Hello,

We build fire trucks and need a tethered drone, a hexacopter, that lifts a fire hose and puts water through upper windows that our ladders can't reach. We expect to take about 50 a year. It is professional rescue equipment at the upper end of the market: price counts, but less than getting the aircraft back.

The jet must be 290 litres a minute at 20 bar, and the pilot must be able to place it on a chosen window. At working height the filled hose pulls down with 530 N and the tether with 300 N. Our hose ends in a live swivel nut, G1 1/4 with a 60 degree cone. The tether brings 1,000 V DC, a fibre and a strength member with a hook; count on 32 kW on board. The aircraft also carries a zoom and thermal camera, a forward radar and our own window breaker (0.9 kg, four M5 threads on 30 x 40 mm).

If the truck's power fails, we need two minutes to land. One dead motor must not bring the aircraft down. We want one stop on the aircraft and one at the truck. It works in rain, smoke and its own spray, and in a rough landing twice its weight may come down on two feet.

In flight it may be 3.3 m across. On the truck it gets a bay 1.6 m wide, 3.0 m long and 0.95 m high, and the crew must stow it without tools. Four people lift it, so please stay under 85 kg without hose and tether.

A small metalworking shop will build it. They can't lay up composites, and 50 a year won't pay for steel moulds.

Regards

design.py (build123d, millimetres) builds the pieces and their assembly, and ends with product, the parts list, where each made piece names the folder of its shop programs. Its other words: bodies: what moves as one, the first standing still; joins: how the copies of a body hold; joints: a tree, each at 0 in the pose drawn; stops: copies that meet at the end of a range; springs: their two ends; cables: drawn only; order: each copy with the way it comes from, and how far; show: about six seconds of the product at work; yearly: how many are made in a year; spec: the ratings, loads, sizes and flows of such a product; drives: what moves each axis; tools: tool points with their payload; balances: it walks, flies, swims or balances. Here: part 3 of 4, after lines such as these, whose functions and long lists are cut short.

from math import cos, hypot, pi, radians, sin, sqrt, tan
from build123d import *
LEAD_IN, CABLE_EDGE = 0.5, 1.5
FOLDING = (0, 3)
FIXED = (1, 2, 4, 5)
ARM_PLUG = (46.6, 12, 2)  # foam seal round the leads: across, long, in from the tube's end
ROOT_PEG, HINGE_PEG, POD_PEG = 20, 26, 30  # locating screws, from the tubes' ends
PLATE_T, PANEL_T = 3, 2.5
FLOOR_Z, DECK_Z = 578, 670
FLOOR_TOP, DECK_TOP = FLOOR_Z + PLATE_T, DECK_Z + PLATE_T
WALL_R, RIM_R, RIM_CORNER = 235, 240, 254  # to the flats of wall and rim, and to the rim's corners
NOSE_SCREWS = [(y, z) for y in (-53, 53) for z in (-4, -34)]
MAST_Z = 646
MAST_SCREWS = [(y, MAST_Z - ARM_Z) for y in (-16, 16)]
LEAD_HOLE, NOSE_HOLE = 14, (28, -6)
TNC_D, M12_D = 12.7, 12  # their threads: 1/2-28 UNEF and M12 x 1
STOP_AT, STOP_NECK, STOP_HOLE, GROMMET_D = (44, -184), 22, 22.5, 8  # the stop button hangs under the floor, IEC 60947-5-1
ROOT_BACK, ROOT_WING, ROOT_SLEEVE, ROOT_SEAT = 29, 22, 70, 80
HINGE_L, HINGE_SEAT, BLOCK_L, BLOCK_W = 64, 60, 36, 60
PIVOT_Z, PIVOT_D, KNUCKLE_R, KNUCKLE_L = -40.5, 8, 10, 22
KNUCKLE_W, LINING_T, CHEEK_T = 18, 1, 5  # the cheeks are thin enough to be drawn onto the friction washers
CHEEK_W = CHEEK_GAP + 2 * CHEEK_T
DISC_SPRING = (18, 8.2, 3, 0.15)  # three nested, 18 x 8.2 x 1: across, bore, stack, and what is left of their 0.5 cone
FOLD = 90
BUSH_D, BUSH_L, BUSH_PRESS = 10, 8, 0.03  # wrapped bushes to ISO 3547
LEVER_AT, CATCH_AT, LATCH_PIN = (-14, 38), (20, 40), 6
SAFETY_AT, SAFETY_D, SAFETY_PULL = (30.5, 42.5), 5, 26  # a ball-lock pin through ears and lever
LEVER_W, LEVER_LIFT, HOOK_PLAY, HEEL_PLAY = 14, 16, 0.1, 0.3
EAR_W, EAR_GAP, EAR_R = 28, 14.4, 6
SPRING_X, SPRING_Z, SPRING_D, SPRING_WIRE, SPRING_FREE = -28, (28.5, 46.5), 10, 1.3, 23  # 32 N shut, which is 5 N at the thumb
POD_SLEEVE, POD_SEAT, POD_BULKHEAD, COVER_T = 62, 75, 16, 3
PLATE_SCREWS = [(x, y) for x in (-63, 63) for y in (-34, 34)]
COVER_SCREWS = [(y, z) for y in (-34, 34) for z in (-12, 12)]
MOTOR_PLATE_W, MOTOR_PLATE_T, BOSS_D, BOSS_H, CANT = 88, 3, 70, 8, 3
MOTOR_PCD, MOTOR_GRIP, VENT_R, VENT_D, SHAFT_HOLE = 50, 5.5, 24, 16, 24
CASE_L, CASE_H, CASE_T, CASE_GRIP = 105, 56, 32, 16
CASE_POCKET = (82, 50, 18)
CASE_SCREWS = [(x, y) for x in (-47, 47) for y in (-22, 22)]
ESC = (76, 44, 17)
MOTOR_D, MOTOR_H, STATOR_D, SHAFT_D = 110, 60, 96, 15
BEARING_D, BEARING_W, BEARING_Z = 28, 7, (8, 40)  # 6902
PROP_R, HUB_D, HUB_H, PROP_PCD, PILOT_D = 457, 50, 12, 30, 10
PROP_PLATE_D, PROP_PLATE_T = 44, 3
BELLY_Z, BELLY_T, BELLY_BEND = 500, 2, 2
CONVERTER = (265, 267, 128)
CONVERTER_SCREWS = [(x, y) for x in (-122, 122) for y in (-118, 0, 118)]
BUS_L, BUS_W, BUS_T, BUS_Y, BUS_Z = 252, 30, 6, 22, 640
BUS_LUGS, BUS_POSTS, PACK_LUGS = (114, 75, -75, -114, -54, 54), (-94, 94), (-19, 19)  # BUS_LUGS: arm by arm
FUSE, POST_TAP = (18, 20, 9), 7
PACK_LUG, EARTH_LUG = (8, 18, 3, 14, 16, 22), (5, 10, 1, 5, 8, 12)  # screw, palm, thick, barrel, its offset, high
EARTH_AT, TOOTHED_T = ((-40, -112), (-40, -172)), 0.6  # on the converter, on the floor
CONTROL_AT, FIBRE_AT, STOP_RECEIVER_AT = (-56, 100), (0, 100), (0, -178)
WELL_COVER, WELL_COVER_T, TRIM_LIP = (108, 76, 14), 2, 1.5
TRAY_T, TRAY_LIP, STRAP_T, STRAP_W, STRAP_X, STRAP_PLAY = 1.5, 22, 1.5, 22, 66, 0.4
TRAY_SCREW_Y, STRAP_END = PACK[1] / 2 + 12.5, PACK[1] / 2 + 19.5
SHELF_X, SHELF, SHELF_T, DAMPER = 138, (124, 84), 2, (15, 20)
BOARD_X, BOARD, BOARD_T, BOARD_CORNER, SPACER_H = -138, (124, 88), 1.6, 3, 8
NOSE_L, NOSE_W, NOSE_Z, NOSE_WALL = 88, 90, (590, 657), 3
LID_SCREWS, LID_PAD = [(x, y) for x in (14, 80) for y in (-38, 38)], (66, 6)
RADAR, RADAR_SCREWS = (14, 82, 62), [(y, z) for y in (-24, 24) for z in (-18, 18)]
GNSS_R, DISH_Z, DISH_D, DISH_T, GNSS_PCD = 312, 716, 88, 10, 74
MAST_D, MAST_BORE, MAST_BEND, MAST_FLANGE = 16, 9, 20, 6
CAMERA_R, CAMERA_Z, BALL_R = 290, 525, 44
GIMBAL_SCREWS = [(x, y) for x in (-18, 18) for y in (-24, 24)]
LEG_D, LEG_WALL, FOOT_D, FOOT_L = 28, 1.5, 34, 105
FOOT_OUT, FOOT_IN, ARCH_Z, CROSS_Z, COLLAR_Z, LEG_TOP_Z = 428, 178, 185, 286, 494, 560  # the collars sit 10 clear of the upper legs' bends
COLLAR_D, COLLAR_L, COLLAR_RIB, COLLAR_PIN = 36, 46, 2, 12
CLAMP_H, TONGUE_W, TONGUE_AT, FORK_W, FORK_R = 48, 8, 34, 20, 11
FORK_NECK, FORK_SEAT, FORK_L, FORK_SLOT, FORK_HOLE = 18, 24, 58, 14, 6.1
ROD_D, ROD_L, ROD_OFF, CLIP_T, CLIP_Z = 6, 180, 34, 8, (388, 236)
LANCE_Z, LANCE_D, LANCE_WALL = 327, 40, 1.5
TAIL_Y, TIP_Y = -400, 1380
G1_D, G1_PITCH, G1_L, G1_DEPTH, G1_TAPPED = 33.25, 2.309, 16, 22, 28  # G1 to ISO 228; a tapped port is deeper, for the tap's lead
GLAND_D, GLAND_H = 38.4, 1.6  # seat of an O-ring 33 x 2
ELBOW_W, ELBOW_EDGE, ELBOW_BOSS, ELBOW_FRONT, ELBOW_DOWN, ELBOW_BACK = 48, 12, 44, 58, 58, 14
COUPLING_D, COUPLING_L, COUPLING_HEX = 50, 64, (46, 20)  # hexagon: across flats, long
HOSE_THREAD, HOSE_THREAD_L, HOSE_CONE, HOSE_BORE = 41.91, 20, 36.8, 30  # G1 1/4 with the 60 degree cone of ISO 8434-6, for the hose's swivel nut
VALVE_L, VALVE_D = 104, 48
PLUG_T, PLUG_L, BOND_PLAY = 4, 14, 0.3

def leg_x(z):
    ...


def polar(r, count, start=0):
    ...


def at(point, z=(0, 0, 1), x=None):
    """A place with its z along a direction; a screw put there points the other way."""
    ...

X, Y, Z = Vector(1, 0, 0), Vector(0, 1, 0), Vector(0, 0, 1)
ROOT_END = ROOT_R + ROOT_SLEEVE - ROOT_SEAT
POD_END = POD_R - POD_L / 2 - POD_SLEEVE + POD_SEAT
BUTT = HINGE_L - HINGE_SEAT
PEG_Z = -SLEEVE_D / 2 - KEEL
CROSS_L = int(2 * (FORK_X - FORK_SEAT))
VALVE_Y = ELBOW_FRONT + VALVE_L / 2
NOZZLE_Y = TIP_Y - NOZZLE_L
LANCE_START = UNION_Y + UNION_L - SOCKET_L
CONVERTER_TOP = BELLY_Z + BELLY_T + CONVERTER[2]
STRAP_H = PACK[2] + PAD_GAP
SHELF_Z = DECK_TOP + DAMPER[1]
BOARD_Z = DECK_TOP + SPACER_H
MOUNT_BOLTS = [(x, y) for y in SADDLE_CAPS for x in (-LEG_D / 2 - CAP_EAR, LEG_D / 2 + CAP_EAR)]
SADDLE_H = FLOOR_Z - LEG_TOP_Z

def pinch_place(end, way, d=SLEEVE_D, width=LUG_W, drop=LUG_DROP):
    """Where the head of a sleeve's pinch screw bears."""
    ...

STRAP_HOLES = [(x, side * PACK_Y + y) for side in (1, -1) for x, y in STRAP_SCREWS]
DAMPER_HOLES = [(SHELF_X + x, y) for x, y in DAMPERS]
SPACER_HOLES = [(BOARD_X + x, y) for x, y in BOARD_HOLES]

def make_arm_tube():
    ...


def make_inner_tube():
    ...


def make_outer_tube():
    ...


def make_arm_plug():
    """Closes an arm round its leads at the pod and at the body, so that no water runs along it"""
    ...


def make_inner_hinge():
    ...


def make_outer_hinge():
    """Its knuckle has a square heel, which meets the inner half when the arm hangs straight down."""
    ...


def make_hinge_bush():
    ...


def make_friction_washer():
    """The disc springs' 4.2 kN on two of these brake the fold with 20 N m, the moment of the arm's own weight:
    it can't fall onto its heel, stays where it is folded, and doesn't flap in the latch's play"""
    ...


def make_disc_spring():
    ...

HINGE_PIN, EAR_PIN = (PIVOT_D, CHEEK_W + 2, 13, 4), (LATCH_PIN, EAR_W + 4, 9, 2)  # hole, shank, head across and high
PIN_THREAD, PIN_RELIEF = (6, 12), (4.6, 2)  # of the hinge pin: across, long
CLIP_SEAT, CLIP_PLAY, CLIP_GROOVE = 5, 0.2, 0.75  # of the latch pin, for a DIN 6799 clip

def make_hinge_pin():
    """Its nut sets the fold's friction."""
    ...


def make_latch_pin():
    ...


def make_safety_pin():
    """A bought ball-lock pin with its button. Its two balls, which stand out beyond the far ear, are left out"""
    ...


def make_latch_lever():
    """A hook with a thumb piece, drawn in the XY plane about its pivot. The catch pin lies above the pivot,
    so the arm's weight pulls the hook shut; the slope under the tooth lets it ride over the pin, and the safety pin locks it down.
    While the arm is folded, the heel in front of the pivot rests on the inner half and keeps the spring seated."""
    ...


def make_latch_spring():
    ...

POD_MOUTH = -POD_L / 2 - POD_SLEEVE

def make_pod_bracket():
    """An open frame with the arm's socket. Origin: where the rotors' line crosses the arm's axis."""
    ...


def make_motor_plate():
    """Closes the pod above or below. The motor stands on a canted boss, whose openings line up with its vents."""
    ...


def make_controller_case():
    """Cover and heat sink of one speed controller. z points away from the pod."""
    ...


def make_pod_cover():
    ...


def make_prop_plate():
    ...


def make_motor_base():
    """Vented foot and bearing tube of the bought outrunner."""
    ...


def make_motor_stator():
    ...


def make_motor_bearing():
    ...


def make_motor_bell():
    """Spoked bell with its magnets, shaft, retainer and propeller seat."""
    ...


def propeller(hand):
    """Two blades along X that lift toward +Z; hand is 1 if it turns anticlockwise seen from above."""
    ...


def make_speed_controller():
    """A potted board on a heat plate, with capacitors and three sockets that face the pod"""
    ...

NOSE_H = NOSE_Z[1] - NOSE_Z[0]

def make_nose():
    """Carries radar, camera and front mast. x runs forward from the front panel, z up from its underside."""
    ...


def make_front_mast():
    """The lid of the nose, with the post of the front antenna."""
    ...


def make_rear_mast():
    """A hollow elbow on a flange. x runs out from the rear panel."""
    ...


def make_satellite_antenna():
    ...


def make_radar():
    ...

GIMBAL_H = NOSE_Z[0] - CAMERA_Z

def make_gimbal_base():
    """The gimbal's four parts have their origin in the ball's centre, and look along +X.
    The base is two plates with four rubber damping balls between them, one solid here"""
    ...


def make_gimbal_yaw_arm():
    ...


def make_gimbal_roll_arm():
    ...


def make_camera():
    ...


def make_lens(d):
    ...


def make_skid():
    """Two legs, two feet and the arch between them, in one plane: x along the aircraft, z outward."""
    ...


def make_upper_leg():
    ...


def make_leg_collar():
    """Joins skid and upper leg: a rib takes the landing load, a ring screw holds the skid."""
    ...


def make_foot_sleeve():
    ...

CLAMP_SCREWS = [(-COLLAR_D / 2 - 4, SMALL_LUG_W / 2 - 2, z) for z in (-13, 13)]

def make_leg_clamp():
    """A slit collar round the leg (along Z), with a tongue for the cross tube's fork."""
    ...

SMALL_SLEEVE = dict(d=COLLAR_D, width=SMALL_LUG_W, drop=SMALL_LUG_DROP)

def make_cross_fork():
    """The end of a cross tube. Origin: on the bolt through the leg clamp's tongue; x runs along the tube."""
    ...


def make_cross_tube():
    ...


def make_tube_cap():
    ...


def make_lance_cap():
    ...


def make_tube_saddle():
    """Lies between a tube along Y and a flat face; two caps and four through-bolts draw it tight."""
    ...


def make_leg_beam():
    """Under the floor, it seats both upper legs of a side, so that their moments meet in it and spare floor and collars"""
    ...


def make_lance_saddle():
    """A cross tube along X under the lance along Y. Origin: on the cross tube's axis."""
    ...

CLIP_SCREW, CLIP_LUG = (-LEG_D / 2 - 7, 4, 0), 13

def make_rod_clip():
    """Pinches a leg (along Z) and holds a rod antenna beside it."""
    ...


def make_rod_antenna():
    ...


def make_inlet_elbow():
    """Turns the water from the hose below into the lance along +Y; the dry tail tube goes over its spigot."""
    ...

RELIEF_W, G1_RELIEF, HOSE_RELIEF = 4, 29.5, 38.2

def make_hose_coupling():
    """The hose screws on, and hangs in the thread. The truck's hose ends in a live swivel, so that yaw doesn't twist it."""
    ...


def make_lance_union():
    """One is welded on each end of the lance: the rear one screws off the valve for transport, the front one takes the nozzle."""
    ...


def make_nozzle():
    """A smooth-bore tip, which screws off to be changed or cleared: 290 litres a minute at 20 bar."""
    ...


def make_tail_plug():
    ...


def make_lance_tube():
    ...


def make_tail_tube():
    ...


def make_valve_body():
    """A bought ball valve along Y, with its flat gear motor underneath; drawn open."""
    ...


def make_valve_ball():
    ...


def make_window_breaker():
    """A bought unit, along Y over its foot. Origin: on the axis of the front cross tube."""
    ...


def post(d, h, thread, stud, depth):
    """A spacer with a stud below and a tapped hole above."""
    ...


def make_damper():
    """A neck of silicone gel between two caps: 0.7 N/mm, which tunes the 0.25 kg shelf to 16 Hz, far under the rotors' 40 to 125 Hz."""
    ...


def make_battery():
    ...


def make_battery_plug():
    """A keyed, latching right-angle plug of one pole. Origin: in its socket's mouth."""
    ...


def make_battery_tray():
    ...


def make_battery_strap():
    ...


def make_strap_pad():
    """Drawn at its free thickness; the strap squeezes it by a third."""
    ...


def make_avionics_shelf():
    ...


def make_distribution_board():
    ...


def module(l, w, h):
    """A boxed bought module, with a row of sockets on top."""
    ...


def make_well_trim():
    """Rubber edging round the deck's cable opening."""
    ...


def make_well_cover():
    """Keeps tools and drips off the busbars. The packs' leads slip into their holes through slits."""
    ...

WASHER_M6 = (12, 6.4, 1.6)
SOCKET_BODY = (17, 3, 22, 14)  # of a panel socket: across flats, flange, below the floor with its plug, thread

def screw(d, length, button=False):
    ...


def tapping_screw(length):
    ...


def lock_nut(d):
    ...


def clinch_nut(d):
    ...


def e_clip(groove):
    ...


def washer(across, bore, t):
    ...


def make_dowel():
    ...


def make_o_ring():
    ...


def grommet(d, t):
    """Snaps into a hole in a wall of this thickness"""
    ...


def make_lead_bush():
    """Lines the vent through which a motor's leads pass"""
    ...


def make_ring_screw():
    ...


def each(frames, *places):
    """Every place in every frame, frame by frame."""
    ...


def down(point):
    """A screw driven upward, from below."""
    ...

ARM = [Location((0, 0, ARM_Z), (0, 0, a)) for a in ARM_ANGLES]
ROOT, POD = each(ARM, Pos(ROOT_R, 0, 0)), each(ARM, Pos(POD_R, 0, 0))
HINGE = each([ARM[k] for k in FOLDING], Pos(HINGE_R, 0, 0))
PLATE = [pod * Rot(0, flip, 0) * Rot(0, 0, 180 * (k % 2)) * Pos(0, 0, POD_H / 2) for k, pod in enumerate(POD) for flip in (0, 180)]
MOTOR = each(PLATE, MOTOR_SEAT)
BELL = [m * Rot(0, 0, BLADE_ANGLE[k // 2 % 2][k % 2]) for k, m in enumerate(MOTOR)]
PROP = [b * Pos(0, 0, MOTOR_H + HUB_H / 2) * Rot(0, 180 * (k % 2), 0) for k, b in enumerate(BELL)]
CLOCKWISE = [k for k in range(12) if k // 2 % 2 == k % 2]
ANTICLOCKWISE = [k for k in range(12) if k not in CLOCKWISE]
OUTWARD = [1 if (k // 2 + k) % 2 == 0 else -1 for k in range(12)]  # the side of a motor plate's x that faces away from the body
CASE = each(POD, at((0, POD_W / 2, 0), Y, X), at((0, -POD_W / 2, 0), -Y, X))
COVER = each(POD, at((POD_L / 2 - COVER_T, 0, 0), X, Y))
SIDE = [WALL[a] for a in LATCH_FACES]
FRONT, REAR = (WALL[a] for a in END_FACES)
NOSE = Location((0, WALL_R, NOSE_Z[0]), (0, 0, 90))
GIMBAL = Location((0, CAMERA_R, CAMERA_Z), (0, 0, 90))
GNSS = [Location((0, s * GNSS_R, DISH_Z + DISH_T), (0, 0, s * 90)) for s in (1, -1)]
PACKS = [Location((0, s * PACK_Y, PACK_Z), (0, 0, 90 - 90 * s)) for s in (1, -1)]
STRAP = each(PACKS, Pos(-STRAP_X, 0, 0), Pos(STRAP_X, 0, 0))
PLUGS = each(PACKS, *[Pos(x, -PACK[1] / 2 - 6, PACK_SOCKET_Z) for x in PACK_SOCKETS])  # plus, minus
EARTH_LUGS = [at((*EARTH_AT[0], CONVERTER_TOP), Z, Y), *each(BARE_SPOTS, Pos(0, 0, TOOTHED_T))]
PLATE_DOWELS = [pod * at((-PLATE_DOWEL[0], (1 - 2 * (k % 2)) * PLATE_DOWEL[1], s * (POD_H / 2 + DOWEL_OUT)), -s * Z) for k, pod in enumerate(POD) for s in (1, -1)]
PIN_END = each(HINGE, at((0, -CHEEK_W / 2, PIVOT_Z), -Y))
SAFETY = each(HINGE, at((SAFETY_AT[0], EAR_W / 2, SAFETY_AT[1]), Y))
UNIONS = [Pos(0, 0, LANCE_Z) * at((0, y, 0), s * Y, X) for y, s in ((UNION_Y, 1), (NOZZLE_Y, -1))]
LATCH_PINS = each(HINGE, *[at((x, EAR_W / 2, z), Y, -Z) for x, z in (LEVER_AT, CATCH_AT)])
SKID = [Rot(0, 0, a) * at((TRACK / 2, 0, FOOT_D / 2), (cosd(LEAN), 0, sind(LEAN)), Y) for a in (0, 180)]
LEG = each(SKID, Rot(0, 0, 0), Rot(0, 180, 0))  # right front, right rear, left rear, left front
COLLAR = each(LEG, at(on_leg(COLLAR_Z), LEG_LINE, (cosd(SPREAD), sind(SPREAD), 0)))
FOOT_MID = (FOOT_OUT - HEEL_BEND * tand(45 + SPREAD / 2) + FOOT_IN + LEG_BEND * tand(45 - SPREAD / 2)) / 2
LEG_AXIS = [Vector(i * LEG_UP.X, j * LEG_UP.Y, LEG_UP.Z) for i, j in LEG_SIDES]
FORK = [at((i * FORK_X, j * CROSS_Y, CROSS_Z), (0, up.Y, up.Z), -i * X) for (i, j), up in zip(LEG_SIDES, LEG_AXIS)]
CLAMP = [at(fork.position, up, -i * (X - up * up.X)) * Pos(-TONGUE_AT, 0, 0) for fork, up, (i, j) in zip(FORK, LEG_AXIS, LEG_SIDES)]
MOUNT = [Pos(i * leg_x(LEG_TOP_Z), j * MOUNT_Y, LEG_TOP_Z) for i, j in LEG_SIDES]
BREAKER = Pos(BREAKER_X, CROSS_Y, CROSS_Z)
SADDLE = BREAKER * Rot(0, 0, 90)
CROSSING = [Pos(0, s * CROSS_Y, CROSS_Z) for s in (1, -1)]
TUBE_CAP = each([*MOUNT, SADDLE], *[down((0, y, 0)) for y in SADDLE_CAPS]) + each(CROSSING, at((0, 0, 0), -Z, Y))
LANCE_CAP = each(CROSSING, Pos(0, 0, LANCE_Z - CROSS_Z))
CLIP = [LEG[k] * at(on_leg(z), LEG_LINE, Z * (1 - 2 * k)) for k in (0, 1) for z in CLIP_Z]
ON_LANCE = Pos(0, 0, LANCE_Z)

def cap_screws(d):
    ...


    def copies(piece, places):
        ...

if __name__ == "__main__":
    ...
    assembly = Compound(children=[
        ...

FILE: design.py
        EARTH_LUGS[1] * Pos(0, 0, EARTH_LUG[2]) * lock_nut(5),  # Earth nut-1
        Pos(*FIBRE_AT, CONVERTER_TOP) * module(60, 40, 12),  # Fibre converter-1

        Pos(0, 0, DECK_Z) * make_well_trim(),  # Well trim-1
        Pos(0, 0, DECK_TOP + TRIM_LIP) * make_well_cover(),  # Well cover-1
        *copies(clinch_nut(4), [down((x, y, DECK_Z)) for x, y in STRAP_HOLES + DAMPER_HOLES]),  # Deck nut
        *copies(make_battery_tray(), each(PACKS, Pos(0, 0, -TRAY_T))),  # Battery tray
        *copies(make_battery(), PACKS),  # Battery
        *copies(make_battery_plug(), PLUGS),  # Battery plug
        *copies(make_battery_strap(), STRAP),  # Battery strap
        *copies(make_strap_pad(), each(STRAP, Pos(0, 0, STRAP_H))),  # Strap pad
        *copies(screw(4, 8), each(STRAP, *[Pos(0, s * TRAY_SCREW_Y, STRAP_T) for s in (1, -1)])),  # Strap screw
        *copies(make_damper(), [Pos(x, y, DECK_TOP) for x, y in DAMPER_HOLES]),  # Damper
        Pos(SHELF_X, 0, SHELF_Z) * make_avionics_shelf(),  # Avionics shelf-1
        *copies(screw(4, 6, True), [Pos(x, y, SHELF_Z + SHELF_T) for x, y in DAMPER_HOLES]),  # Shelf screw
        Pos(SHELF_X - 28, 0, SHELF_Z + SHELF_T) * module(66, 46, 28),  # Flight controller-1
        Pos(SHELF_X + 28, 20, SHELF_Z + SHELF_T) * module(42, 34, 16),  # Satellite receiver-1
        Pos(SHELF_X + 28, -20, SHELF_Z + SHELF_T) * module(42, 34, 20),  # Radio-1
        *copies(post(5.5, SPACER_H, 3, 5, 6), [Pos(x, y, DECK_TOP) for x, y in SPACER_HOLES]),  # Board spacer
        Pos(BOARD_X, 0, BOARD_Z) * make_distribution_board(),  # Distribution board-1
        *copies(screw(3, 6, True), [Pos(x, y, BOARD_Z + BOARD_T) for x, y in SPACER_HOLES]),  # Board screw

        NOSE * make_nose(),  # Nose-1
        *copies(screw(4, 12, True), each([FRONT], *[Pos(x, y, PANEL_T + NOSE_WALL) for x, y in NOSE_SCREWS])),  # Nose screw
        *copies(lock_nut(4), each([FRONT], *[down((x, y, 0)) for x, y in NOSE_SCREWS])),  # Nose nut
        FRONT * Pos(0, NOSE_HOLE[1], 0) * grommet(NOSE_HOLE[0], PANEL_T),  # Nose grommet-1
        NOSE * Pos(NOSE_L, 0, NOSE_H / 2) * make_radar(),  # Radar-1
        *copies(screw(3, 8), each([NOSE], *[at((NOSE_L - NOSE_WALL, y, NOSE_H / 2 + z), -X) for y, z in RADAR_SCREWS])),  # Radar screw
        GIMBAL * make_gimbal_base(),  # Gimbal base-1
        GIMBAL * make_gimbal_yaw_arm(),  # Gimbal yaw arm-1
        GIMBAL * make_gimbal_roll_arm(),  # Gimbal roll arm-1
        GIMBAL * make_camera(),  # Camera-1
        GIMBAL * Pos(BALL_R - 12, 0, 12) * make_lens(28),  # Zoom lens-1
        GIMBAL * Pos(BALL_R - 14, 0, -18) * make_lens(22),  # Thermal lens-1
        *copies(screw(3, 8), each([GIMBAL], *[Pos(x, y, GIMBAL_H + NOSE_WALL) for x, y in GIMBAL_SCREWS])),  # Gimbal screw
        NOSE * Pos(0, 0, NOSE_H) * make_front_mast(),  # Front mast-1
        *copies(tapping_screw(13), each([NOSE], *[Pos(x, y, NOSE_H + NOSE_WALL) for x, y in LID_SCREWS])),  # Lid screw
        Location((0, -WALL_R, MAST_Z), (0, 0, -90)) * make_rear_mast(),  # Rear mast-1
        *copies(screw(4, 16), each([REAR], *[Pos(x, y, PANEL_T + MAST_FLANGE) for x, y in MAST_SCREWS])),  # Mast screw
        *copies(lock_nut(4), each([REAR], *[down((x, y, 0)) for x, y in MAST_SCREWS])),  # Mast nut
        *copies(make_satellite_antenna(), GNSS),  # Satellite antenna
        *copies(tapping_screw(13), each(GNSS, *[Pos(x, y, 3) for x, y in polar(GNSS_PCD / 2, 3)])),  # Antenna screw

        *copies(make_arm_tube(), [ARM[k] * Pos(ROOT_END, 0, 0) for k in FIXED]),  # Arm tube
        *copies(make_inner_tube(), [ARM[k] * Pos(ROOT_END, 0, 0) for k in FOLDING]),  # Inner tube
        *copies(make_outer_tube(), each(HINGE, Pos(BUTT, 0, 0))),  # Outer tube
        *copies(make_arm_plug(), each(ARM, *[at((x, 0, 0), X, Y) for x in (ROOT_END + ARM_PLUG[2], POD_END - ARM_PLUG[2] - ARM_PLUG[1])])),  # Arm plug
        *copies(screw(5, 16), each(ROOT, at(pinch_place(ROOT_SLEEVE, 1), Y))),  # Root pinch screw
        *copies(screw(5, 6, True), each(ARM, down((ROOT_END + ROOT_PEG, 0, PEG_Z)))),  # Root peg
        *copies(make_inner_hinge(), HINGE),  # Inner hinge
        *copies(make_outer_hinge(), HINGE),  # Outer hinge
        *copies(screw(5, 16), each(HINGE, *[at(pinch_place(s * HINGE_L, s), Y) for s in (-1, 1)])),  # Hinge pinch screw
        *copies(screw(5, 6, True), each(HINGE, *[down((s * (BUTT + HINGE_PEG), 0, -BLOCK_W / 2)) for s in (-1, 1)])),  # Hinge peg
        *copies(make_hinge_bush(), each(HINGE, *[at((0, y, PIVOT_Z), Y) for y in (-LEAD_IN, BUSH_L + LEAD_IN)])),  # Hinge bush
        *copies(make_friction_washer(), each(HINGE, *[at((0, s * KNUCKLE_W / 2, PIVOT_Z), s * Y) for s in (1, -1)])),  # Friction washer
        *copies(make_hinge_pin(), each(HINGE, at((0, CHEEK_W / 2, PIVOT_Z), Y))),  # Hinge pin
        *copies(make_disc_spring(), PIN_END),  # Disc spring
        *copies(washer(*WASHER_M6), each(PIN_END, Pos(0, 0, sum(DISC_SPRING[2:])))),  # Hinge washer
        *copies(lock_nut(6), each(PIN_END, Pos(0, 0, sum(DISC_SPRING[2:]) + WASHER_M6[2]))),  # Hinge nut
        *copies(make_latch_lever(), each(HINGE, at((LEVER_AT[0], 0, LEVER_AT[1]), -Y, X))),  # Latch lever
        *copies(make_latch_spring(), each(HINGE, Pos(SPRING_X, 0, SPRING_Z[0]))),  # Latch spring
        *copies(make_latch_pin(), LATCH_PINS),  # Latch pin
        *copies(e_clip(CLIP_SEAT), each(LATCH_PINS, down((0, 0, -EAR_W - CLIP_PLAY - 0.025)))),  # Latch clip
        *copies(make_safety_pin(), SAFETY),  # Safety pin

        *copies(make_pod_bracket(), POD),  # Pod bracket
        *copies(screw(5, 16), each(POD, at(pinch_place(POD_MOUTH, -1), Y))),  # Pod pinch screw
        *copies(screw(5, 6, True), each(ARM, down((POD_END - POD_PEG, 0, PEG_Z)))),  # Pod peg
        *copies(make_pod_cover(), COVER),  # Pod cover
        *copies(screw(3, 8, True), each(COVER, *[Pos(x, y, COVER_T) for x, y in COVER_SCREWS])),  # Cover screw
        *copies(make_controller_case(), CASE),  # Controller case
        *copies(make_speed_controller(), each(CASE, Pos(0, 0, CASE_POCKET[2] - ESC[2]))),  # Speed controller
        *copies(screw(3, 20), each(CASE, *[Pos(x, y, CASE_GRIP) for x, y in CASE_SCREWS])),  # Case screw
        *copies(make_motor_plate(), PLATE),  # Motor plate
        *copies(make_dowel(), PLATE_DOWELS),  # Plate dowel
        *copies(screw(4, 12), each(PLATE, *[Pos(x, y, MOTOR_PLATE_T) for x, y in PLATE_SCREWS])),  # Plate screw
        *copies(make_lead_bush(), [plate * Pos(s * VENT_R, 0, 0) for plate, s in zip(PLATE, OUTWARD)]),  # Lead bush
        *copies(make_motor_base(), MOTOR),  # Motor base
        *copies(make_motor_stator(), MOTOR),  # Motor stator
        *copies(make_motor_bearing(), each(MOTOR, *[Pos(0, 0, z) for z in BEARING_Z])),  # Motor bearing

        *copies(make_motor_bell(), BELL),  # Motor bell
        *copies(screw(5, 16), each(MOTOR, *[down((x, y, -MOTOR_GRIP)) for x, y in polar(MOTOR_PCD / 2, 4, 45)])),  # Motor screw
        *copies(propeller(-1), [PROP[k] for k in CLOCKWISE]),  # Propeller CW
        *copies(propeller(1), [PROP[k] for k in ANTICLOCKWISE]),  # Propeller CCW
        *copies(make_prop_plate(), each(BELL, Pos(0, 0, MOTOR_H + HUB_H))),  # Propeller plate
        *copies(screw(4, 25, True), each(BELL, *[Pos(x, y, MOTOR_H + HUB_H + PROP_PLATE_T) for x, y in polar(PROP_PCD / 2, 4, 45)])),  # Propeller screw

        *copies(make_skid(), SKID),  # Skid
        *copies(make_foot_sleeve(), each(LEG, Pos(FOOT_MID - FOOT_L / 2, 0, 0))),  # Foot sleeve
        *copies(make_upper_leg(), LEG),  # Upper leg
        *copies(make_leg_collar(), COLLAR),  # Leg collar
        *copies(screw(4, 45), each(COLLAR, at((0, COLLAR_D / 2, COLLAR_PIN), Y))),  # Collar bolt
        *copies(lock_nut(4), each(COLLAR, at((0, -COLLAR_D / 2, COLLAR_PIN), -Y))),  # Collar nut
        *copies(make_ring_screw(), each(COLLAR, at((COLLAR_D / 2, 0, -COLLAR_PIN), X, Z))),  # Ring screw
        *copies(make_leg_beam(), [Pos(i * leg_x(LEG_TOP_Z), 0, LEG_TOP_Z) for i in (1, -1)]),  # Leg beam
        SADDLE * make_tube_saddle(),  # Tube saddle-1
        *copies(make_tube_cap(), TUBE_CAP),  # Tube cap
        *copies(screw(5, 40), each(TUBE_CAP[:8], *cap_screws(LEG_D))),  # Mount bolt
        *copies(lock_nut(5), each(MOUNT, *[Pos(x, y, SADDLE_H + PLATE_T) for x, y in MOUNT_BOLTS])),  # Mount nut
        *copies(make_leg_clamp(), CLAMP),  # Leg clamp
        *copies(screw(4, 12), each(CLAMP, *[at(p, Y) for p in CLAMP_SCREWS])),  # Clamp screw
        *copies(make_cross_fork(), FORK),  # Cross fork
        *copies(screw(4, 12), each(FORK, at(pinch_place(FORK_L, 1, **SMALL_SLEEVE), Y))),  # Fork screw
        *copies(screw(6, 30, True), each(FORK, at((0, FORK_W / 2, 0), Y))),  # Fork bolt
        *copies(lock_nut(6), each(FORK, at((0, -FORK_W / 2, 0), -Y))),  # Fork nut
        *copies(make_cross_tube(), each(CROSSING, Pos(-CROSS_L / 2, 0, 0))),  # Cross tube
        *copies(make_rod_clip(), CLIP),  # Rod clip
        *copies(tapping_screw(13), each(CLIP, at(CLIP_SCREW, Y))),  # Clip screw
        *copies(make_rod_antenna(), each(CLIP[::2], Pos(ROD_OFF, 0, CLIP_T / 2))),  # Rod antenna

        *copies(make_lance_saddle(), CROSSING),  # Lance saddle
        *copies(screw(5, 20), each(TUBE_CAP[10:], *cap_screws(LEG_D))),  # Saddle screw
        *copies(make_lance_cap(), LANCE_CAP),  # Lance cap
        *copies(screw(5, 20), each(LANCE_CAP, *cap_screws(LANCE_D))),  # Lance screw
        ON_LANCE * make_inlet_elbow(),  # Inlet elbow-1
        ON_LANCE * Pos(0, 0, -ELBOW_DOWN) * make_hose_coupling(),  # Hose coupling-1
        *copies(make_o_ring(), each([ON_LANCE], Pos(0, 0, GLAND_H / 2 - ELBOW_DOWN), at((0, ELBOW_FRONT - GLAND_H / 2, 0), Y)) + each(UNIONS, Pos(0, 0, GLAND_H / 2))),  # O-ring
        ON_LANCE * Pos(0, VALVE_Y, 0) * make_valve_body(),  # Valve body-1
        ON_LANCE * Pos(0, VALVE_Y, 0) * make_valve_ball(),  # Valve ball-1
        UNIONS[0] * make_lance_union(),  # Lance union-1
        ON_LANCE * at((0, LANCE_START, 0), Z, Y) * make_lance_tube(),  # Lance tube-1
        UNIONS[1] * make_lance_union(),  # Nozzle socket-1
        ON_LANCE * at((0, NOZZLE_Y, 0), Y, X) * make_nozzle(),  # Nozzle-1
        ON_LANCE * at((0, TAIL_Y + PLUG_T, 0), Z, Y) * make_tail_tube(),  # Tail tube-1
        ON_LANCE * at((0, TAIL_Y + PLUG_T, 0), Y) * make_tail_plug(),  # Tail plug-1
        BREAKER * make_window_breaker(),  # Window breaker-1
        *copies(screw(5, 35), each(TUBE_CAP[8:10], *cap_screws(LEG_D))),  # Breaker bolt
    ])


# ---------------------------------------------------------------- the product

RED, DARK, CARBON, WHITE = "#cc0f0f paint", "#2c2d30 paint", "#232426 plastic", "#f1efe6 plastic"
DYED_RED, DYED_BLACK = "#cc0f0f anodised", "#2c2d30 anodised"
AL, STRONG_AL, SHEET_AL, PIN_STEEL = "aluminium 6061-T6", "aluminium 7075-T6", "aluminium 5052-H32", "stainless steel 420"
MOTOR_UNIT = "brushless outrunner motor 110 x 60, stator 96 x 22, 90 rpm/V, 14S, 75 A continuous, 108 A and 4.9 kW peak, with two sealed 6902 bearings"
GIMBAL_UNIT = "three-axis gimbal camera on a damped base, with direct-drive motors and encoders, zoom and thermal, 12 V 15 W"
VALVE_UNIT = "motorised ball valve with G1 union ends, PN25, PTFE seats, self-locking gear motor 12 V 6 W"


def names(piece, which):
    """Copies of a piece: a count, or indices from 0."""
    return [f"{piece}-{k + 1}" for k in (range(which) if isinstance(which, int) else which)]


def share(piece, per, k):
    """The copies that belong to unit k, at `per` a unit."""
    return names(piece, range(k * per, (k + 1) * per))


def spot(frame, point=(0, 0, 0)):
    return [round(v, 3) for v in (frame * Pos(*point)).position]


def way(frame, direction=Z):
    return [round(v, 6) for v in (frame * Pos(*direction)).position - frame.position]


def made(piece, material, finish, **more):
    return {piece: {"folder": piece.lower().replace(" ", "_"), "material": material, "finish": finish, **more}}


def bought(piece, name, finish, grams, **more):
    return {piece: {"bought": name, "finish": finish, "grams": grams, **more}}


PITCH = {3: 0.5, 4: 0.7, 5: 0.8, 6: 1, 8: 1.25, 10: 1.5, M12_D: 1, TNC_D: 0.907, STOP_NECK: 1, G1_D: G1_PITCH, HOSE_THREAD: G1_PITCH}


def threads(d, starts, direction, length, male=False):
    return [{"male": male, "d": d, "pitch": PITCH[d], "from": list(Vector(p)), "to": list(Vector(p) + direction * length)} for p in starts]


def post_threads(h, d, stud, depth):
    return threads(d, [(0, 0, 0)], -Z, stud, True) + threads(d, [(0, 0, h)], -Z, depth)


def g1_stud(direction):
    return threads(G1_D, [direction * RELIEF_W], direction, G1_L - RELIEF_W, True)


UNION_THREADS = threads(G1_D, [(0, 0, 0)], Z, G1_L + 1)
STANDARD = {
    "ISO7380 M3x6": ["Latch screw", "Board screw"], "ISO7380 M3x8": ["Cover screw"], "ISO7380 M4x6": ["Shelf screw"],
    "ISO7380 M4x10": ["Panel screw"], "ISO7380 M4x12": ["Nose screw"], "ISO7380 M4x25": ["Propeller screw"], "ISO7380 M5x6": ["Root peg", "Hinge peg", "Pod peg"],
    "ISO7380 M5x8": ["Eye screw", "Earth screw", "Sling screw"], "ISO7380 M5x12": ["Floor screw", "Deck screw", "Belly screw", "Insulator screw"], "ISO7380 M5x16": ["Earth stud"],
    "ISO7380 M6x8": ["Lug screw"], "ISO7380 M6x20": ["Converter screw"], "ISO7380 M6x30": ["Fork bolt"], "ISO7380 M8x10": ["Battery lug screw"],
    "ISO4762 M3x8": ["Radar screw", "Gimbal screw"], "ISO4762 M3x20": ["Case screw"], "ISO4762 M4x8": ["Strap screw"],
    "ISO4762 M4x12": ["Plate screw", "Clamp screw", "Fork screw"], "ISO4762 M4x16": ["Mast screw"], "ISO4762 M4x45": ["Collar bolt"],
    "ISO4762 M5x16": ["Root pinch screw", "Hinge pinch screw", "Pod pinch screw", "Motor screw"], "ISO4762 M5x20": ["Saddle screw", "Lance screw"],
    "ISO4762 M5x35": ["Breaker bolt"], "ISO4762 M5x40": ["Mount bolt"], "ISO4762 M10x16": ["Terminal bolt"],
    "ISO10511 M4": ["Nose nut", "Mast nut", "Collar nut"], "ISO7040 M5": ["Belly nut", "Mount nut", "Earth nut"], "ISO7040 M6": ["Fork nut", "Hinge nut"],
    "ISO7089 M6": ["Hinge washer"], "ISO2338 4x8": ["Root dowel", "Plate dowel"], "TAPPING 2.9x13": ["Lid screw", "Antenna screw", "Clip screw"],
    "CLINCH M3": ["Clinch nut"], "CLINCH M4": ["Deck nut"], "DIN6799 5": ["Latch clip"]}

PIECES = {
    **made("Floor", AL, RED), **made("Deck", AL, RED), **made("Arm root", STRONG_AL, DYED_RED),
    **made("Side panel", SHEET_AL, RED), **made("Front panel", SHEET_AL, RED), **made("Rear panel", SHEET_AL, RED),
    **made("Canopy", "ABS V0", RED), **made("Canopy gasket", "foam", "black foam"), **made("Vent hood", "PA12", RED),
    **made("Wall seal", "foam", "black foam"), **made("Converter seal", "foam", "black foam"), **made("Arm plug", "foam", "black foam"),
    **made("Well cover", "rubber EPDM", "black rubber"),
    **made("Belly box", SHEET_AL, RED), **made("Anchor plate", AL, RED), **made("Hose sling", "stainless steel 304", "stainless steel"), **made("Busbar", "copper", "tin"),
    **made("Battery tray", SHEET_AL, "aluminium"), **made("Battery strap", SHEET_AL, "aluminium"), **made("Strap pad", "foam", "black foam"),
    **made("Avionics shelf", "phenolic laminate", "#b9b27c plastic"), **made("Distribution board", "FR4", "green"),
    **made("Nose", "PA12", RED), **made("Front mast", "PA12", RED), **made("Rear mast", "PA12", RED),
    **made("Arm tube", AL, DYED_BLACK), **made("Inner tube", AL, DYED_BLACK), **made("Outer tube", AL, DYED_BLACK),
    **made("Inner hinge", STRONG_AL, DYED_BLACK), **made("Outer hinge", STRONG_AL, DYED_BLACK), **made("Latch lever", STRONG_AL, DYED_BLACK),
    **made("Hinge pin", PIN_STEEL, "stainless steel", threads=threads(PIN_THREAD[0], [(0, 0, -HINGE_PIN[1] - PIN_RELIEF[1])], -Z, PIN_THREAD[1] - PIN_RELIEF[1], True)),
    **made("Latch pin", PIN_STEEL, "stainless steel"), **made("Latch spring", "stainless steel 304", "stainless steel"),
    **made("Pod bracket", AL, DYED_RED), **made("Pod cover", "PA12", RED), **made("Controller case", AL, DYED_RED),
    **made("Motor plate", AL, DYED_RED), **made("Propeller plate", AL, "#77797c anodised"),
    **made("Skid", AL, DARK), **made("Upper leg", AL, DARK), **made("Leg collar", AL, DYED_BLACK), **made("Foot sleeve", "rubber EPDM", "black rubber"),
    **made("Leg beam", AL, DYED_BLACK),
    **made("Tube saddle", AL, DYED_BLACK), **made("Tube cap", AL, DYED_BLACK), **made("Leg clamp", AL, DYED_BLACK), **made("Cross fork", AL, DYED_BLACK),
    **made("Cross tube", AL, DYED_BLACK), **made("Rod clip", "PA12", CARBON), **made("Lance saddle", AL, DYED_BLACK), **made("Lance cap", AL, DYED_BLACK),
    **made("Inlet elbow", AL, DYED_BLACK, threads=threads(G1_D, [(0, 0, -ELBOW_DOWN)], Z, G1_L + 1) + threads(G1_D, [(0, ELBOW_FRONT, 0)], -Y, G1_L + 1)),
    **made("Hose coupling", AL, "#a9a9bd anodised", threads=g1_stud(Z) + threads(HOSE_THREAD, [(0, 0, -COUPLING_L)], Z, HOSE_THREAD_L, True)),
    **made("Lance union", AL, DYED_BLACK, threads=UNION_THREADS), **made("Nozzle socket", AL, DYED_RED, threads=UNION_THREADS, folder="lance_union"),
    **made("Lance tube", AL, DYED_BLACK), **made("Tail tube", AL, DYED_BLACK), **made("Tail plug", AL, DYED_BLACK), **made("Nozzle", AL, DYED_RED, threads=g1_stud(-Z)),

    **bought("Motor base", MOTOR_UNIT, "#6f7174 paint", 170, threads=threads(5, polar(MOTOR_PCD / 2, 4, 45), Z, 13)),
    **bought("Motor stator", MOTOR_UNIT, "copper", 670), **bought("Motor bearing", MOTOR_UNIT, "steel", 16),
    **bought("Motor bell", MOTOR_UNIT, "#45474a paint", 440, threads=threads(4, [(x, y, MOTOR_H) for x, y in polar(PROP_PCD / 2, 4, 45)], -Z, 12)),
    **bought("Propeller CW", "carbon propeller 36 x 11.5 inch, clockwise", CARBON, 240),
    **bought("Propeller CCW", "carbon propeller 36 x 11.5 inch, anticlockwise", CARBON, 240),
    **bought("Speed controller", "potted sensorless speed controller 14S 120 A, IP67 with sealed plugs, opto-coupled PWM input, active braking", "#1d2a22 plastic", 110),
    **bought("Converter", "tether power converter 1000 V to 57 V, 32 kW, IP65, fan-cooled, with fuse, ideal diode, precharge, enable loop, CAN and interlocked socket", "aluminium", 13500,
             threads=threads(6, CONVERTER_SCREWS, Z, 15) + threads(10, [(0, s * BUS_Y, BUS_Z - BELLY_Z - BELLY_T) for s in (1, -1)], -Z, 14)
             + threads(5, [(x, s * BUS_Y, CONVERTER[2]) for x in BUS_POSTS for s in (1, -1)] + [(*EARTH_AT[0], CONVERTER[2])], -Z, 9)),
    **bought("Battery", "hard-cased lithium battery of 14 cells, 52 V 16 Ah 25 C, with fuse, protection, thermistor, CAN, a two-way 400 A switch on an enable loop, and a 5 A fused tap",
             "#27407a plastic", 5000),
    **bought("Battery plug", "keyed latching right-angle plug, one pole, for 50 mm2", "#e8731c plastic", 55),
    **bought("Arm fuse", "terminal fuse 225 A 80 V", CARBON, 14),
    **bought("Fuse bolt", "insulated bolt M6 x 18 of a terminal fuse", "stainless steel", 5, threads=threads(6, [(0, 0, -10)], -Z, 8, True)),
    **bought("Bus insulator", "standoff insulator M5 x 10", "#8a2a1e plastic", 7, threads=post_threads(BUS_Z - CONVERTER_TOP, 5, 7, POST_TAP)),
    **bought("Stop button", "sealed emergency stop head 22 mm, key release", "#cc0f0f plastic", 45, threads=threads(STOP_NECK, [(0, 0, 0)], Z, 14, True)),
    **bought("Stop contacts", "block of three normally closed and two normally open contacts with its ring nut", CARBON, 40, threads=threads(STOP_NECK, [(0, 0, 0)], Z, 14)),
    **bought("Stop receiver", "flight termination receiver with its own radio link and a latching relay of three contacts, 12 V 1 W", CARBON, 30),
    **bought("Antenna socket", "sealed TNC bulkhead socket with its plug", "nickel", 22, threads=threads(TNC_D, [(0, 0, 0)], Z, SOCKET_BODY[3], True)),
    **bought("Antenna socket nut", "nut of a TNC bulkhead socket", "nickel", 3, threads=threads(TNC_D, [(0, 0, 0)], Z, SOCKET_BODY[1])),
    **bought("Lance socket", "sealed M12 panel socket, A-coded, with its plug", "nickel", 22, threads=threads(M12_D, [(0, 0, 0)], Z, SOCKET_BODY[3], True)),
    **bought("Lance socket nut", "nut of an M12 panel socket", "nickel", 3, threads=threads(M12_D, [(0, 0, 0)], Z, SOCKET_BODY[1])),
    **bought("Damper", "silicone gel mount 15 x 20, M4, 0.7 N/mm", "grey rubber", 4, threads=post_threads(DAMPER[1], 4, 6, 6)),
    **bought("Board spacer", "spacer M3 x 8, male and female", "brass", 2, threads=post_threads(SPACER_H, 3, 5, 6)),
    **bought("Well trim", "rubber edge trim for 3 mm sheet", "black rubber", 8, material="rubber EPDM"),
    **bought("Hinge bush", "wrapped bush 8 x 10 x 8, PTFE-lined steel, ISO 3547", "steel", 1.7),
    **bought("Friction washer", "friction washer 20 x 8.2 x 1, of brake lining", "#5a4632 plastic", 0.5),
    **bought("Disc spring", "three nested stainless disc springs 18 x 8.2 x 1", "stainless steel", 4.7),
    **bought("Safety pin", "stainless ball-lock pin 5 x 28 with a push button", "stainless steel", 12),
    **bought("Arm lug", "insulated crimp lug 16 mm2, M6", "tin", 7), **bought("Battery lug", "right-angle crimp lug 50 mm2, M8", "tin", 24),
    **bought("Earth lug", "right-angle crimp lug 6 mm2, M5", "tin", 2), **bought("Earth washer", "toothed washer M5, DIN 6797", "stainless steel", 0.2),
    **bought("Nose grommet", "rubber grommet for a 28 mm hole", "black rubber", 1, material="rubber EPDM"),
    **bought("Window grommet", "rubber grommet for a 56 mm hole in 3 mm sheet", "black rubber", 2, material="rubber EPDM"),
    **bought("Grommet", "rubber grommet for an 8 mm hole in 3 mm sheet", "black rubber", 0.4, material="rubber EPDM"),
    **bought("Lead bush", "rubber cable bush for a 16 mm hole", "black rubber", 1, material="rubber EPDM"),
    **bought("Flight controller", "flight controller with three inertial units, two supply inputs, two CAN ports and twelve PWM outputs, 5 V 3 W", "#e8731c plastic", 110),
    **bought("Satellite receiver", "dual-antenna RTK receiver 12 V 1.5 W", CARBON, 45),
    **bought("Radio", "control and telemetry radio 12 V 6 W", "aluminium", 70),
    **bought("Fibre converter", "fibre to Ethernet and CAN converter 12 V 2 W", "aluminium", 50),
    **bought("Satellite antenna", "active satellite antenna, fed through its coaxial lead", WHITE, 85),
    **bought("Rod antenna", "rod antenna 1.4 GHz, 180 long", "#8d9094 plastic", 12),
    **bought("Radar", "forward ranging radar 12 V 3 W", CARBON, 110, threads=threads(3, [(0, y, z) for y, z in RADAR_SCREWS], X, 8)),
    **bought("Gimbal base", GIMBAL_UNIT, DARK, 90, threads=threads(3, [(x, y, GIMBAL_H) for x, y in GIMBAL_SCREWS], -Z, 7)),
    **bought("Gimbal yaw arm", GIMBAL_UNIT, DARK, 110), **bought("Gimbal roll arm", GIMBAL_UNIT, "#6d6f72 paint", 110),
    **bought("Camera", GIMBAL_UNIT, "#7c7e81 paint", 330),
    **bought("Zoom lens", GIMBAL_UNIT, "#0c0d12 plastic", 5), **bought("Thermal lens", GIMBAL_UNIT, "#0c0d12 plastic", 5),
    **bought("Valve body", VALVE_UNIT, DARK, 620, threads=[t for s in (1, -1) for t in threads(G1_D, [(0, s * VALVE_L / 2, 0)], s * Y, G1_L, True)]),
    **bought("Valve ball", VALVE_UNIT, "stainless steel", 110),
    **bought("O-ring", "ORING 33x2", "black rubber", 1, material="rubber EPDM"),
    **bought("Window breaker", "window breaker unit with sight, 12 V 24 W release", RED, 900, threads=threads(5, [(y, x, SADDLE_H) for x, y in MOUNT_BOLTS], Z, 12)),
    **bought("Canopy latch", "stainless toggle draw latch", "stainless steel", 28),
    **bought("Tether eye", "stainless pad eye 46 x 46", "stainless steel", 62),
    **bought("Ring screw", "stainless ring screw M5 x 40, with a locking patch", "stainless steel", 10, threads=threads(5, [(0, 0, -24)], -Z, 16, True)),
    **{piece: {"bought": size, "finish": "stainless steel"} for size, pieces in STANDARD.items() for piece in pieces},
}

ROTORS = [f"{level} rotor {k + 1}" for k in range(6) for level in ("upper", "lower")]
PROPELLERS = [f"Propeller CW-{CLOCKWISE.index(k) + 1}" if k in CLOCKWISE else f"Propeller CCW-{ANTICLOCKWISE.index(k) + 1}" for k in range(12)]
SIDES = ("right", "left")
CARRIER = [f"{SIDES[FOLDING.index(k)]} arm" if k in FOLDING else "frame" for k in range(6)]
POD_TUBE = [f"Outer tube-{FOLDING.index(k) + 1}" if k in FOLDING else f"Arm tube-{FIXED.index(k) + 1}" for k in range(6)]
ROOT_TUBE = [tube_name.replace("Outer", "Inner") for tube_name in POD_TUBE]
IN_POD = {"Pod bracket": 1, "Pod pinch screw": 1, "Pod peg": 1, "Pod cover": 1, "Cover screw": 4, "Controller case": 2, "Speed controller": 2, "Case screw": 8,
          "Motor plate": 2, "Plate dowel": 2, "Lead bush": 2, "Plate screw": 8, "Motor base": 2, "Motor stator": 2, "Motor bearing": 4, "Motor screw": 8}

BODIES = {"frame": ["Floor-1"], "gimbal yaw": ["Gimbal yaw arm-1"], "gimbal roll": ["Gimbal roll arm-1"],
          "camera": ["Camera-1", "Zoom lens-1", "Thermal lens-1"], "valve ball": ["Valve ball-1"]}
JOINTS, STOPS, SPRINGS, DRIVES = [], [], [], []
for h, (side, k) in enumerate(zip(SIDES, FOLDING)):
    BODIES[f"{side} arm"] = [*names("Outer hinge", [h]), *names("Outer tube", [h]), *names("Latch pin", [2 * h + 1]), *names("Latch clip", [2 * h + 1]), *share("Hinge bush", 2, h),
                             *names("Hinge pinch screw", [2 * h + 1]), *names("Hinge peg", [2 * h + 1]), *names("Arm plug", [2 * k + 1]),
                             *[copy for piece, per in IN_POD.items() for copy in share(piece, per, k)]]
    BODIES[f"{side} lever"], BODIES[f"{side} safety pin"] = names("Latch lever", [h]), names("Safety pin", [h])
    lever, catch, inner = f"Latch lever-{h + 1}", f"Latch pin-{2 * h + 2}", f"Inner hinge-{h + 1}"
    pulled = {f"{side} safety": SAFETY_PULL}
    JOINTS += [{"name": f"{side} latch", "type": "hinge", "on": "frame", "moves": f"{side} lever", "range": [0, LEVER_LIFT], "after": pulled,
                "at": spot(HINGE[h], (LEVER_AT[0], 0, LEVER_AT[1])), "axis": way(HINGE[h], -Y)},
               {"name": f"{side} fold", "type": "hinge", "on": "frame", "moves": f"{side} arm", "range": [0, FOLD], "after": {**pulled, f"{side} latch": LEVER_LIFT},
                "at": spot(HINGE[h], (0, 0, PIVOT_Z)), "axis": way(HINGE[h], Y), "holds_by": [lever, catch]},
               {"name": f"{side} safety", "type": "slide", "on": f"{side} arm", "moves": f"{side} safety pin", "range": [0, SAFETY_PULL], "comes_out": True,
                "at": spot(SAFETY[h]), "axis": way(SAFETY[h])}]
    STOPS.append({"joint": f"{side} safety", "at": 0, "between": [f"Safety pin-{h + 1}", f"Outer hinge-{h + 1}"]})
    STOPS += [{"joint": f"{side} fold", "at": angle, "between": [f"Outer hinge-{h + 1}", inner]} for angle in (0, FOLD)]
    STOPS += [{"joint": f"{side} latch", "at": angle, "between": [lever, other]} for angle, other in ((0, catch), (LEVER_LIFT, inner))]
    SPRINGS += [{"copy": f"Latch spring-{h + 1}", "from": ["frame", spot(HINGE[h], (SPRING_X, 0, SPRING_Z[0]))], "to": [f"{side} lever", spot(HINGE[h], (SPRING_X, 0, SPRING_Z[1]))]}]
for k, rotor in enumerate(ROTORS):
    BODIES[rotor] = [f"Motor bell-{k + 1}", PROPELLERS[k], f"Propeller plate-{k + 1}", *share("Propeller screw", 4, k)]
    JOINTS.append({"name": rotor, "type": "hinge", "on": CARRIER[k // 2], "moves": rotor, "at": spot(MOTOR[k], (0, 0, MOTOR_H / 2)), "axis": way(PROP[k])})
    DRIVES.append({"joint": rotor, "by": [f"Motor base-{k + 1}", f"Motor bell-{k + 1}"], "rated": 8, "peak": 11.4, "speed": 3800 * 6})  # 0.106 N m an ampere
JOINTS += [{"name": "camera yaw", "type": "hinge", "on": "frame", "moves": "gimbal yaw", "at": spot(GIMBAL, (0, 0, GIMBAL_H - 13)), "axis": [0, 0, 1], "range": [-90, 90]},
           {"name": "camera roll", "type": "hinge", "on": "gimbal yaw", "moves": "gimbal roll", "at": spot(GIMBAL, (-54, 0, 0)), "axis": [0, 1, 0], "range": [-30, 30]},
           {"name": "camera pitch", "type": "hinge", "on": "gimbal roll", "moves": "camera", "at": spot(GIMBAL), "axis": [1, 0, 0], "range": [-90, 25]},
           {"name": "valve", "type": "hinge", "on": "frame", "moves": "valve ball", "at": [0, VALVE_Y, LANCE_Z], "axis": [0, 0, 1], "range": [0, 90]}]
DRIVES += [{"joint": "camera yaw", "by": ["Gimbal base-1", "Gimbal yaw arm-1"], "rated": 0.3, "peak": 0.5, "speed": 90},
           {"joint": "camera roll", "by": ["Gimbal yaw arm-1", "Gimbal roll arm-1"], "rated": 0.2, "peak": 0.4, "speed": 90},
           {"joint": "camera pitch", "by": ["Gimbal roll arm-1", "Camera-1"], "rated": 0.2, "peak": 0.4, "speed": 90},
           {"joint": "valve", "by": ["Valve body-1", "Valve ball-1"], "rated": 4, "peak": 6, "speed": 30}]


def pairs(firsts, seconds, how):
    return [[a, b, how] for a, b in zip(firsts, seconds)]


def twice(copies):
    return [copy for copy in copies for _ in range(2)]


JOINS = [
    *pairs(ROOT_TUBE, names("Arm root", 6), "clamp"), *pairs(POD_TUBE, names("Pod bracket", 6), "clamp"),
    *pairs(names("Inner tube", 2), names("Inner hinge", 2), "clamp"), *pairs(names("Outer tube", 2), names("Outer hinge", 2), "clamp"),
    *pairs(names("Hinge bush", 4), twice(names("Outer hinge", 2)), "press"),
    *pairs(names("Root dowel", 12), twice(names("Arm root", 6)), "press"), *pairs(names("Plate dowel", 12), twice(names("Pod bracket", 6)), "press"),
    *pairs(names("Lead bush", 12), names("Motor plate", 12), "press"), *pairs(names("Battery plug", 4), twice(names("Battery", 2)), "press"),
    *pairs(names("Arm plug", 12), [tube_name for ends in zip(ROOT_TUBE, POD_TUBE) for tube_name in ends], "press"),
    # self-clinching nuts: pressed until the sheet flows into their groove, which is left out
    *pairs(names("Deck nut", 12), ["Deck-1"] * 12, "press"), *pairs(names("Clinch nut", 8), twice(names("Side panel", 4)), "press"),
    *pairs(names("Leg clamp", 4), twice(names("Skid", 2)), "clamp"), *pairs(names("Rod clip", 4), ["Skid-1"] * 4, "clamp"),
    *pairs(names("Cross fork", 4), names("Cross tube", (0, 1, 1, 0)), "clamp"),
    *pairs(names("Tube cap", range(8, 12)), names("Cross tube", (0, 0, 0, 1)), "clamp"),
    ["Lance cap-1", "Lance tube-1", "clamp"], ["Lance cap-2", "Tail tube-1", "clamp"],
    # thermal potting compound
    *pairs(names("Speed controller", 12), names("Controller case", 12), "glue"),
    # epoxy
    *pairs(names("Vent hood", 4), ["Canopy-1"] * 4, "glue"), *pairs(names("Rod antenna", 2), names("Rod clip", (0, 2)), "glue"),
    ["Tail tube-1", "Inlet elbow-1", "glue"], ["Tail plug-1", "Tail tube-1", "glue"],
    # high-strength threadlocker
    ["Hose coupling-1", "Inlet elbow-1", "glue"],
    # TIG fillets of 1.5 all round, tested at 30 bar
    ["Lance union-1", "Lance tube-1", "weld"], ["Nozzle socket-1", "Lance tube-1", "weld"],
    # contact adhesive and foam tape
    *pairs(names("Foot sleeve", 4), twice(names("Skid", 2)), "glue"), *pairs(names("Strap pad", 4), names("Battery strap", 4), "glue"),
    *pairs(names("Wall seal", 12), twice([*names("Side panel", 4), "Front panel-1", "Rear panel-1"]), "glue"),
    ["Canopy gasket-1", "Deck-1", "glue"], ["Converter seal-1", "Converter-1", "glue"], ["Well cover-1", "Well trim-1", "glue"],
    ["Fibre converter-1", "Converter-1", "glue"], ["Stop receiver-1", "Deck-1", "glue"],
    *pairs(["Flight controller-1", "Satellite receiver-1", "Radio-1"], ["Avionics shelf-1"] * 3, "glue"),
]


# Order of assembly. Screws in tapped holes take medium threadlocker and nuts are self-locking; M5 clamp screws get 3 N m.
# The leads are drawn through each arm before its pod is closed, and tied down at both ends and along the legs

def put(copies, source=None, travel=60, **more):
    step = {"put": [copies] if isinstance(copies, str) else copies, **more}
    return step if source is None else {**step, "from": list(source), "travel": travel}


def group(name, steps, source, travel):
    """Built aside, then put in."""
    return [{"group": name, "steps": steps}, put("@" + name, source, travel)]


def sealed(k, copy):
    """A panel with the foam on its edges."""
    return [put(copy), put(f"Wall seal-{2 * k + 1}", -Z, 10), put(f"Wall seal-{2 * k + 2}", Z, 10)]


def wall_steps(k, copy, frame):
    return [put(copy, way(frame), 60), put(share("Panel screw", 4, k), way(frame), 20)]


def leg_steps(k):
    up, collar, clamp = LEG_AXIS[k], COLLAR[k], CLAMP[k]
    steps = [put(f"Foot sleeve-{k + 1}", along=f"Skid-{k // 2 + 1}")]
    on_leg_steps = [put(f"Leg clamp-{k + 1}", up, 280), put(share("Clamp screw", 2, k), way(clamp, Y), 20)]
    if k < 2:
        low, high = ([put(f"Rod clip-{c + 1}", up, 320), put(f"Clip screw-{c + 1}", way(CLIP[c], Y), 20)] for c in (2 * k + 1, 2 * k))
        on_leg_steps = low + on_leg_steps + high + [put(f"Rod antenna-{k + 1}", up, 200)]
    return steps + on_leg_steps + [
        put(f"Leg collar-{k + 1}", up, 40), put(f"Ring screw-{k + 1}", way(collar, X), 50), put(f"Upper leg-{k + 1}", up, 40),
        put(f"Collar bolt-{k + 1}", way(collar, Y), 55), put(f"Collar nut-{k + 1}", way(collar, -Y), 20)]


def cross_steps(c, forks):
    return [put(f"Cross tube-{c + 1}")] + [step for k in forks for step in (
        put(f"Cross fork-{k + 1}", way(FORK[k], -X), 50), put(f"Fork screw-{k + 1}", way(FORK[k], Y), 20))]


def hinge_steps(h):
    out, side, n = way(HINGE[h], X), way(HINGE[h], Y), h + 1
    far = way(HINGE[h], -Y)
    outer = [put(f"Outer hinge-{n}"), put(f"Hinge bush-{2 * h + 1}", side, 30), put(f"Hinge bush-{2 * h + 2}", side, 20),
             put(f"Latch pin-{2 * h + 2}", side, 40), put(f"Latch clip-{2 * h + 2}", Z, 20)]
    return [put(f"Inner hinge-{n}"), *group(f"outer half {n}", outer, out, 50), put(share("Friction washer", 2, h), -Z, 30), put(f"Hinge pin-{n}", side, 60),
            put(f"Disc spring-{n}", far, 30), put(f"Hinge washer-{n}", far, 30), put(f"Hinge nut-{n}", far, 30),
            put(f"Latch spring-{n}", Z, 30), put(f"Latch lever-{n}", Z, 30), put(f"Latch pin-{2 * h + 1}", side, 40), put(f"Latch clip-{2 * h + 1}", Z, 20),
            put(f"Safety pin-{n}", side, 40)]


def arm_steps(k):
    out, side, n = way(ARM[k], X), way(ARM[k], Y), k + 1
    steps = [*group(f"tube {n}", [put(ROOT_TUBE[k]), put(f"Arm plug-{2 * k + 1}", way(ARM[k], -X), 20)], out, 100),
             put(f"Root peg-{n}", -Z, 15), put(f"Root pinch screw-{n}", side, 25)]
    if k in FOLDING:
        h = FOLDING.index(k)
        steps += [*group(f"hinge {h + 1}", hinge_steps(h), out, 80), put(POD_TUBE[k], out, 80),
                  put(share("Hinge peg", 2, h), -Z, 25), put(share("Hinge pinch screw", 2, h), side, 25)]
    steps += [put(f"Arm plug-{2 * k + 2}", out, 20), put(f"Pod bracket-{n}", out, 100), put(f"Pod peg-{n}", -Z, 15), put(f"Pod pinch screw-{n}", side, 25)]
    for m in (2 * k, 2 * k + 1):
        case = [put(f"Controller case-{m + 1}"), put(f"Speed controller-{m + 1}", way(CASE[m], -Z), 30)]
        motor = [put([f"Motor base-{m + 1}", f"Motor stator-{m + 1}", *share("Motor bearing", 2, m), f"Motor bell-{m + 1}"]),
                 put(f"Motor plate-{m + 1}", way(MOTOR[m], -Z), 20), put(share("Motor screw", 4, m), way(MOTOR[m], -Z), 25),
                 put(f"Lead bush-{m + 1}", way(PLATE[m], -Z), 15)]
        steps += [*group(f"controller {m + 1}", case, way(CASE[m]), 30), put(share("Case screw", 4, m), way(CASE[m]), 45),
                  put(f"Plate dowel-{m + 1}", way(PLATE[m]), 15), *group(f"motor {m + 1}", motor, way(PLATE[m]), 30), put(share("Plate screw", 4, m), way(PLATE[m]), 20)]
    return steps + [put(f"Pod cover-{n}", out, 20), put(share("Cover screw", 4, k), out, 20)]


GEAR = [
    put("Skid-1"), *leg_steps(0), *leg_steps(1),
    *group("front cross tube", cross_steps(0, (0, 3)), -X, 60), *group("rear cross tube", cross_steps(1, (1, 2)), -X, 60),
    *group("left skid", [put("Skid-2"), *leg_steps(2), *leg_steps(3)], -X, 60),
    *[step for k in range(4) for step in (put(f"Fork bolt-{k + 1}", way(FORK[k], Y), 40), put(f"Fork nut-{k + 1}", way(FORK[k], -Y), 20))]]
LANCE = [
    put("Inlet elbow-1"), put("O-ring-1", -Z, 20), put("Hose coupling-1", -Z, 30), put("O-ring-2", Y, 20), put(["Valve body-1", "Valve ball-1"], Y, 30),
    *group("lance tube", [put("Lance tube-1"), put("Lance union-1", -Y, 50), put("Nozzle socket-1", Y, 50),
                          put("O-ring-3", -Y, 20), put("O-ring-4", Y, 20), put("Nozzle-1", Y, 30)], Y, 30),
    put("Tail tube-1", -Y, 60), put("Tail plug-1", -Y, 30), put("Earth washer-3", -X, 20), put("Earth lug-4", -X, 20), put("Earth screw-2", -X, 20)]
BELLY = [
    put("Belly box-1"), put("Converter-1", Z, 130), put("Anchor plate-1", -Z, 40), put(names("Converter screw", 6), -Z, 30),
    put("Tether eye-1", -Z, 20), put(names("Eye screw", 4), -Z, 20)]
NOSE_STEPS = [
    put("Nose-1"), put("Radar-1", Y, 20), put(names("Radar screw", 4), -Y, 15),
    *group("front wall", [*sealed(4, "Front panel-1"), put("Nose grommet-1", Y, 10)], -Y, 20), put(names("Nose screw", 4), Y, 20), put(names("Nose nut", 4), -Y, 20)]
ORDER = [
    put("Floor-1"), put([*names("Antenna socket", 2), "Lance socket-1", "Stop button-1"], -Z, 30),
    put([*names("Antenna socket nut", 2), "Lance socket nut-1", "Stop contacts-1"], Z, 30),
    *[step for k in range(6) for step in group(f"root {k + 1}", [put(f"Arm root-{k + 1}"), put(share("Root dowel", 2, k), -Z, 15)], Z, 60)],
    put(names("Floor screw", 24), -Z, 20),
    *group("belly", BELLY, -Z, 100), put(names("Belly screw", 6), -Z, 20), put(names("Belly nut", 6), Z, 20), put("Converter seal-1", Z, 100),
    put(names("Leg beam", 2), -Z, 30), *group("landing gear", GEAR, -Z, 120),
    put(names("Tube cap", 8), -Z, 30), put(names("Mount bolt", 16), -Z, 50), put(names("Mount nut", 16), Z, 20),
    put(names("Bus insulator", 4), Z, 20), put(names("Busbar", 2), Z, 20), put("Fibre converter-1", Z, 20),
    put(names("Arm fuse", 6) + ["Earth washer-1"], Z, 30), put(names("Arm lug", 12) + names("Battery lug", 4) + names("Earth lug", 2), Z, 30),
    put(names("Insulator screw", 4) + names("Terminal bolt", 2) + names("Fuse bolt", 6) + names("Lug screw", 6) + names("Battery lug screw", 4) + ["Earth screw-1"], Z, 30),
    put("Earth washer-2", -Z, 20), put("Earth lug-3", -Z, 20), put("Earth stud-1", -Z, 20), put("Earth nut-1", Z, 20),
    *[step for k in range(6) for step in arm_steps(k)],
    *[step for k, frame in enumerate(SIDE) for step in (
        {"group": f"wall {k + 1}", "steps": [*sealed(k, f"Side panel-{k + 1}"), put(share("Clinch nut", 2, k), way(frame, -Z), 10)]}, *wall_steps(k, f"@wall {k + 1}", frame))],
    {"group": "nose", "steps": NOSE_STEPS}, *wall_steps(4, "@nose", FRONT),
    {"group": "tail", "steps": [*sealed(5, "Rear panel-1"), put("Rear mast-1", -Y, 20), put(names("Mast screw", 2), -Y, 20), put(names("Mast nut", 2), Y, 20)]},
    *wall_steps(5, "@tail", REAR),
    put(["Gimbal base-1", "Gimbal yaw arm-1", "Gimbal roll arm-1", "Camera-1", "Zoom lens-1", "Thermal lens-1"], -Z, 40), put(names("Gimbal screw", 4), Z, 80),
    put("Front mast-1", Z, 30), put(names("Lid screw", 4), Z, 20),
    *group("deck", [put("Deck-1"), put(names("Deck nut", 12), -Z, 10)], Z, 80), put(names("Deck screw", 24), Z, 20),
    put(["Well trim-1", "Grommet-1", *names("Window grommet", 4), "Stop receiver-1"], Z, 20), put("Well cover-1", Z, 20),
    put(names("Battery tray", 2), Z, 30), put(names("Battery", 2), Z, 40),
    *[step for k in range(4) for step in group(f"strap {k + 1}", [put(f"Battery strap-{k + 1}"), put(f"Strap pad-{k + 1}", -Z, 110)], Z, 120)],
    put(names("Strap screw", 8), Z, 20), put(names("Damper", 4) + names("Board spacer", 4), Z, 20),
    put(["Avionics shelf-1", "Distribution board-1"], Z, 120), put(names("Shelf screw", 4) + names("Board screw", 4), Z, 20),
    put(["Flight controller-1", "Satellite receiver-1", "Radio-1"], Z, 100),
    *[put(share("Battery plug", 2, p), path=[way(pack, Y * -16), [0, 0, 70]]) for p, pack in enumerate(PACKS)],
    put(names("Satellite antenna", 2), Z, 30), put(names("Antenna screw", 6), Z, 30),
    put(names("Lance saddle", 2) + ["Tube saddle-1"], Z, 30), put(names("Tube cap", range(8, 12)), -Z, 30), put(names("Saddle screw", 4), -Z, 30),
    put("Window breaker-1", Z, 30), put(names("Breaker bolt", 4), -Z, 45),
    {"group": "lance", "steps": LANCE}, put("@lance", path=[[0, 0, 25], [70, 0, 0], [0, 0, 78], [0, 1900, 0]]), put(names("Lance cap", 2), Z, 30),
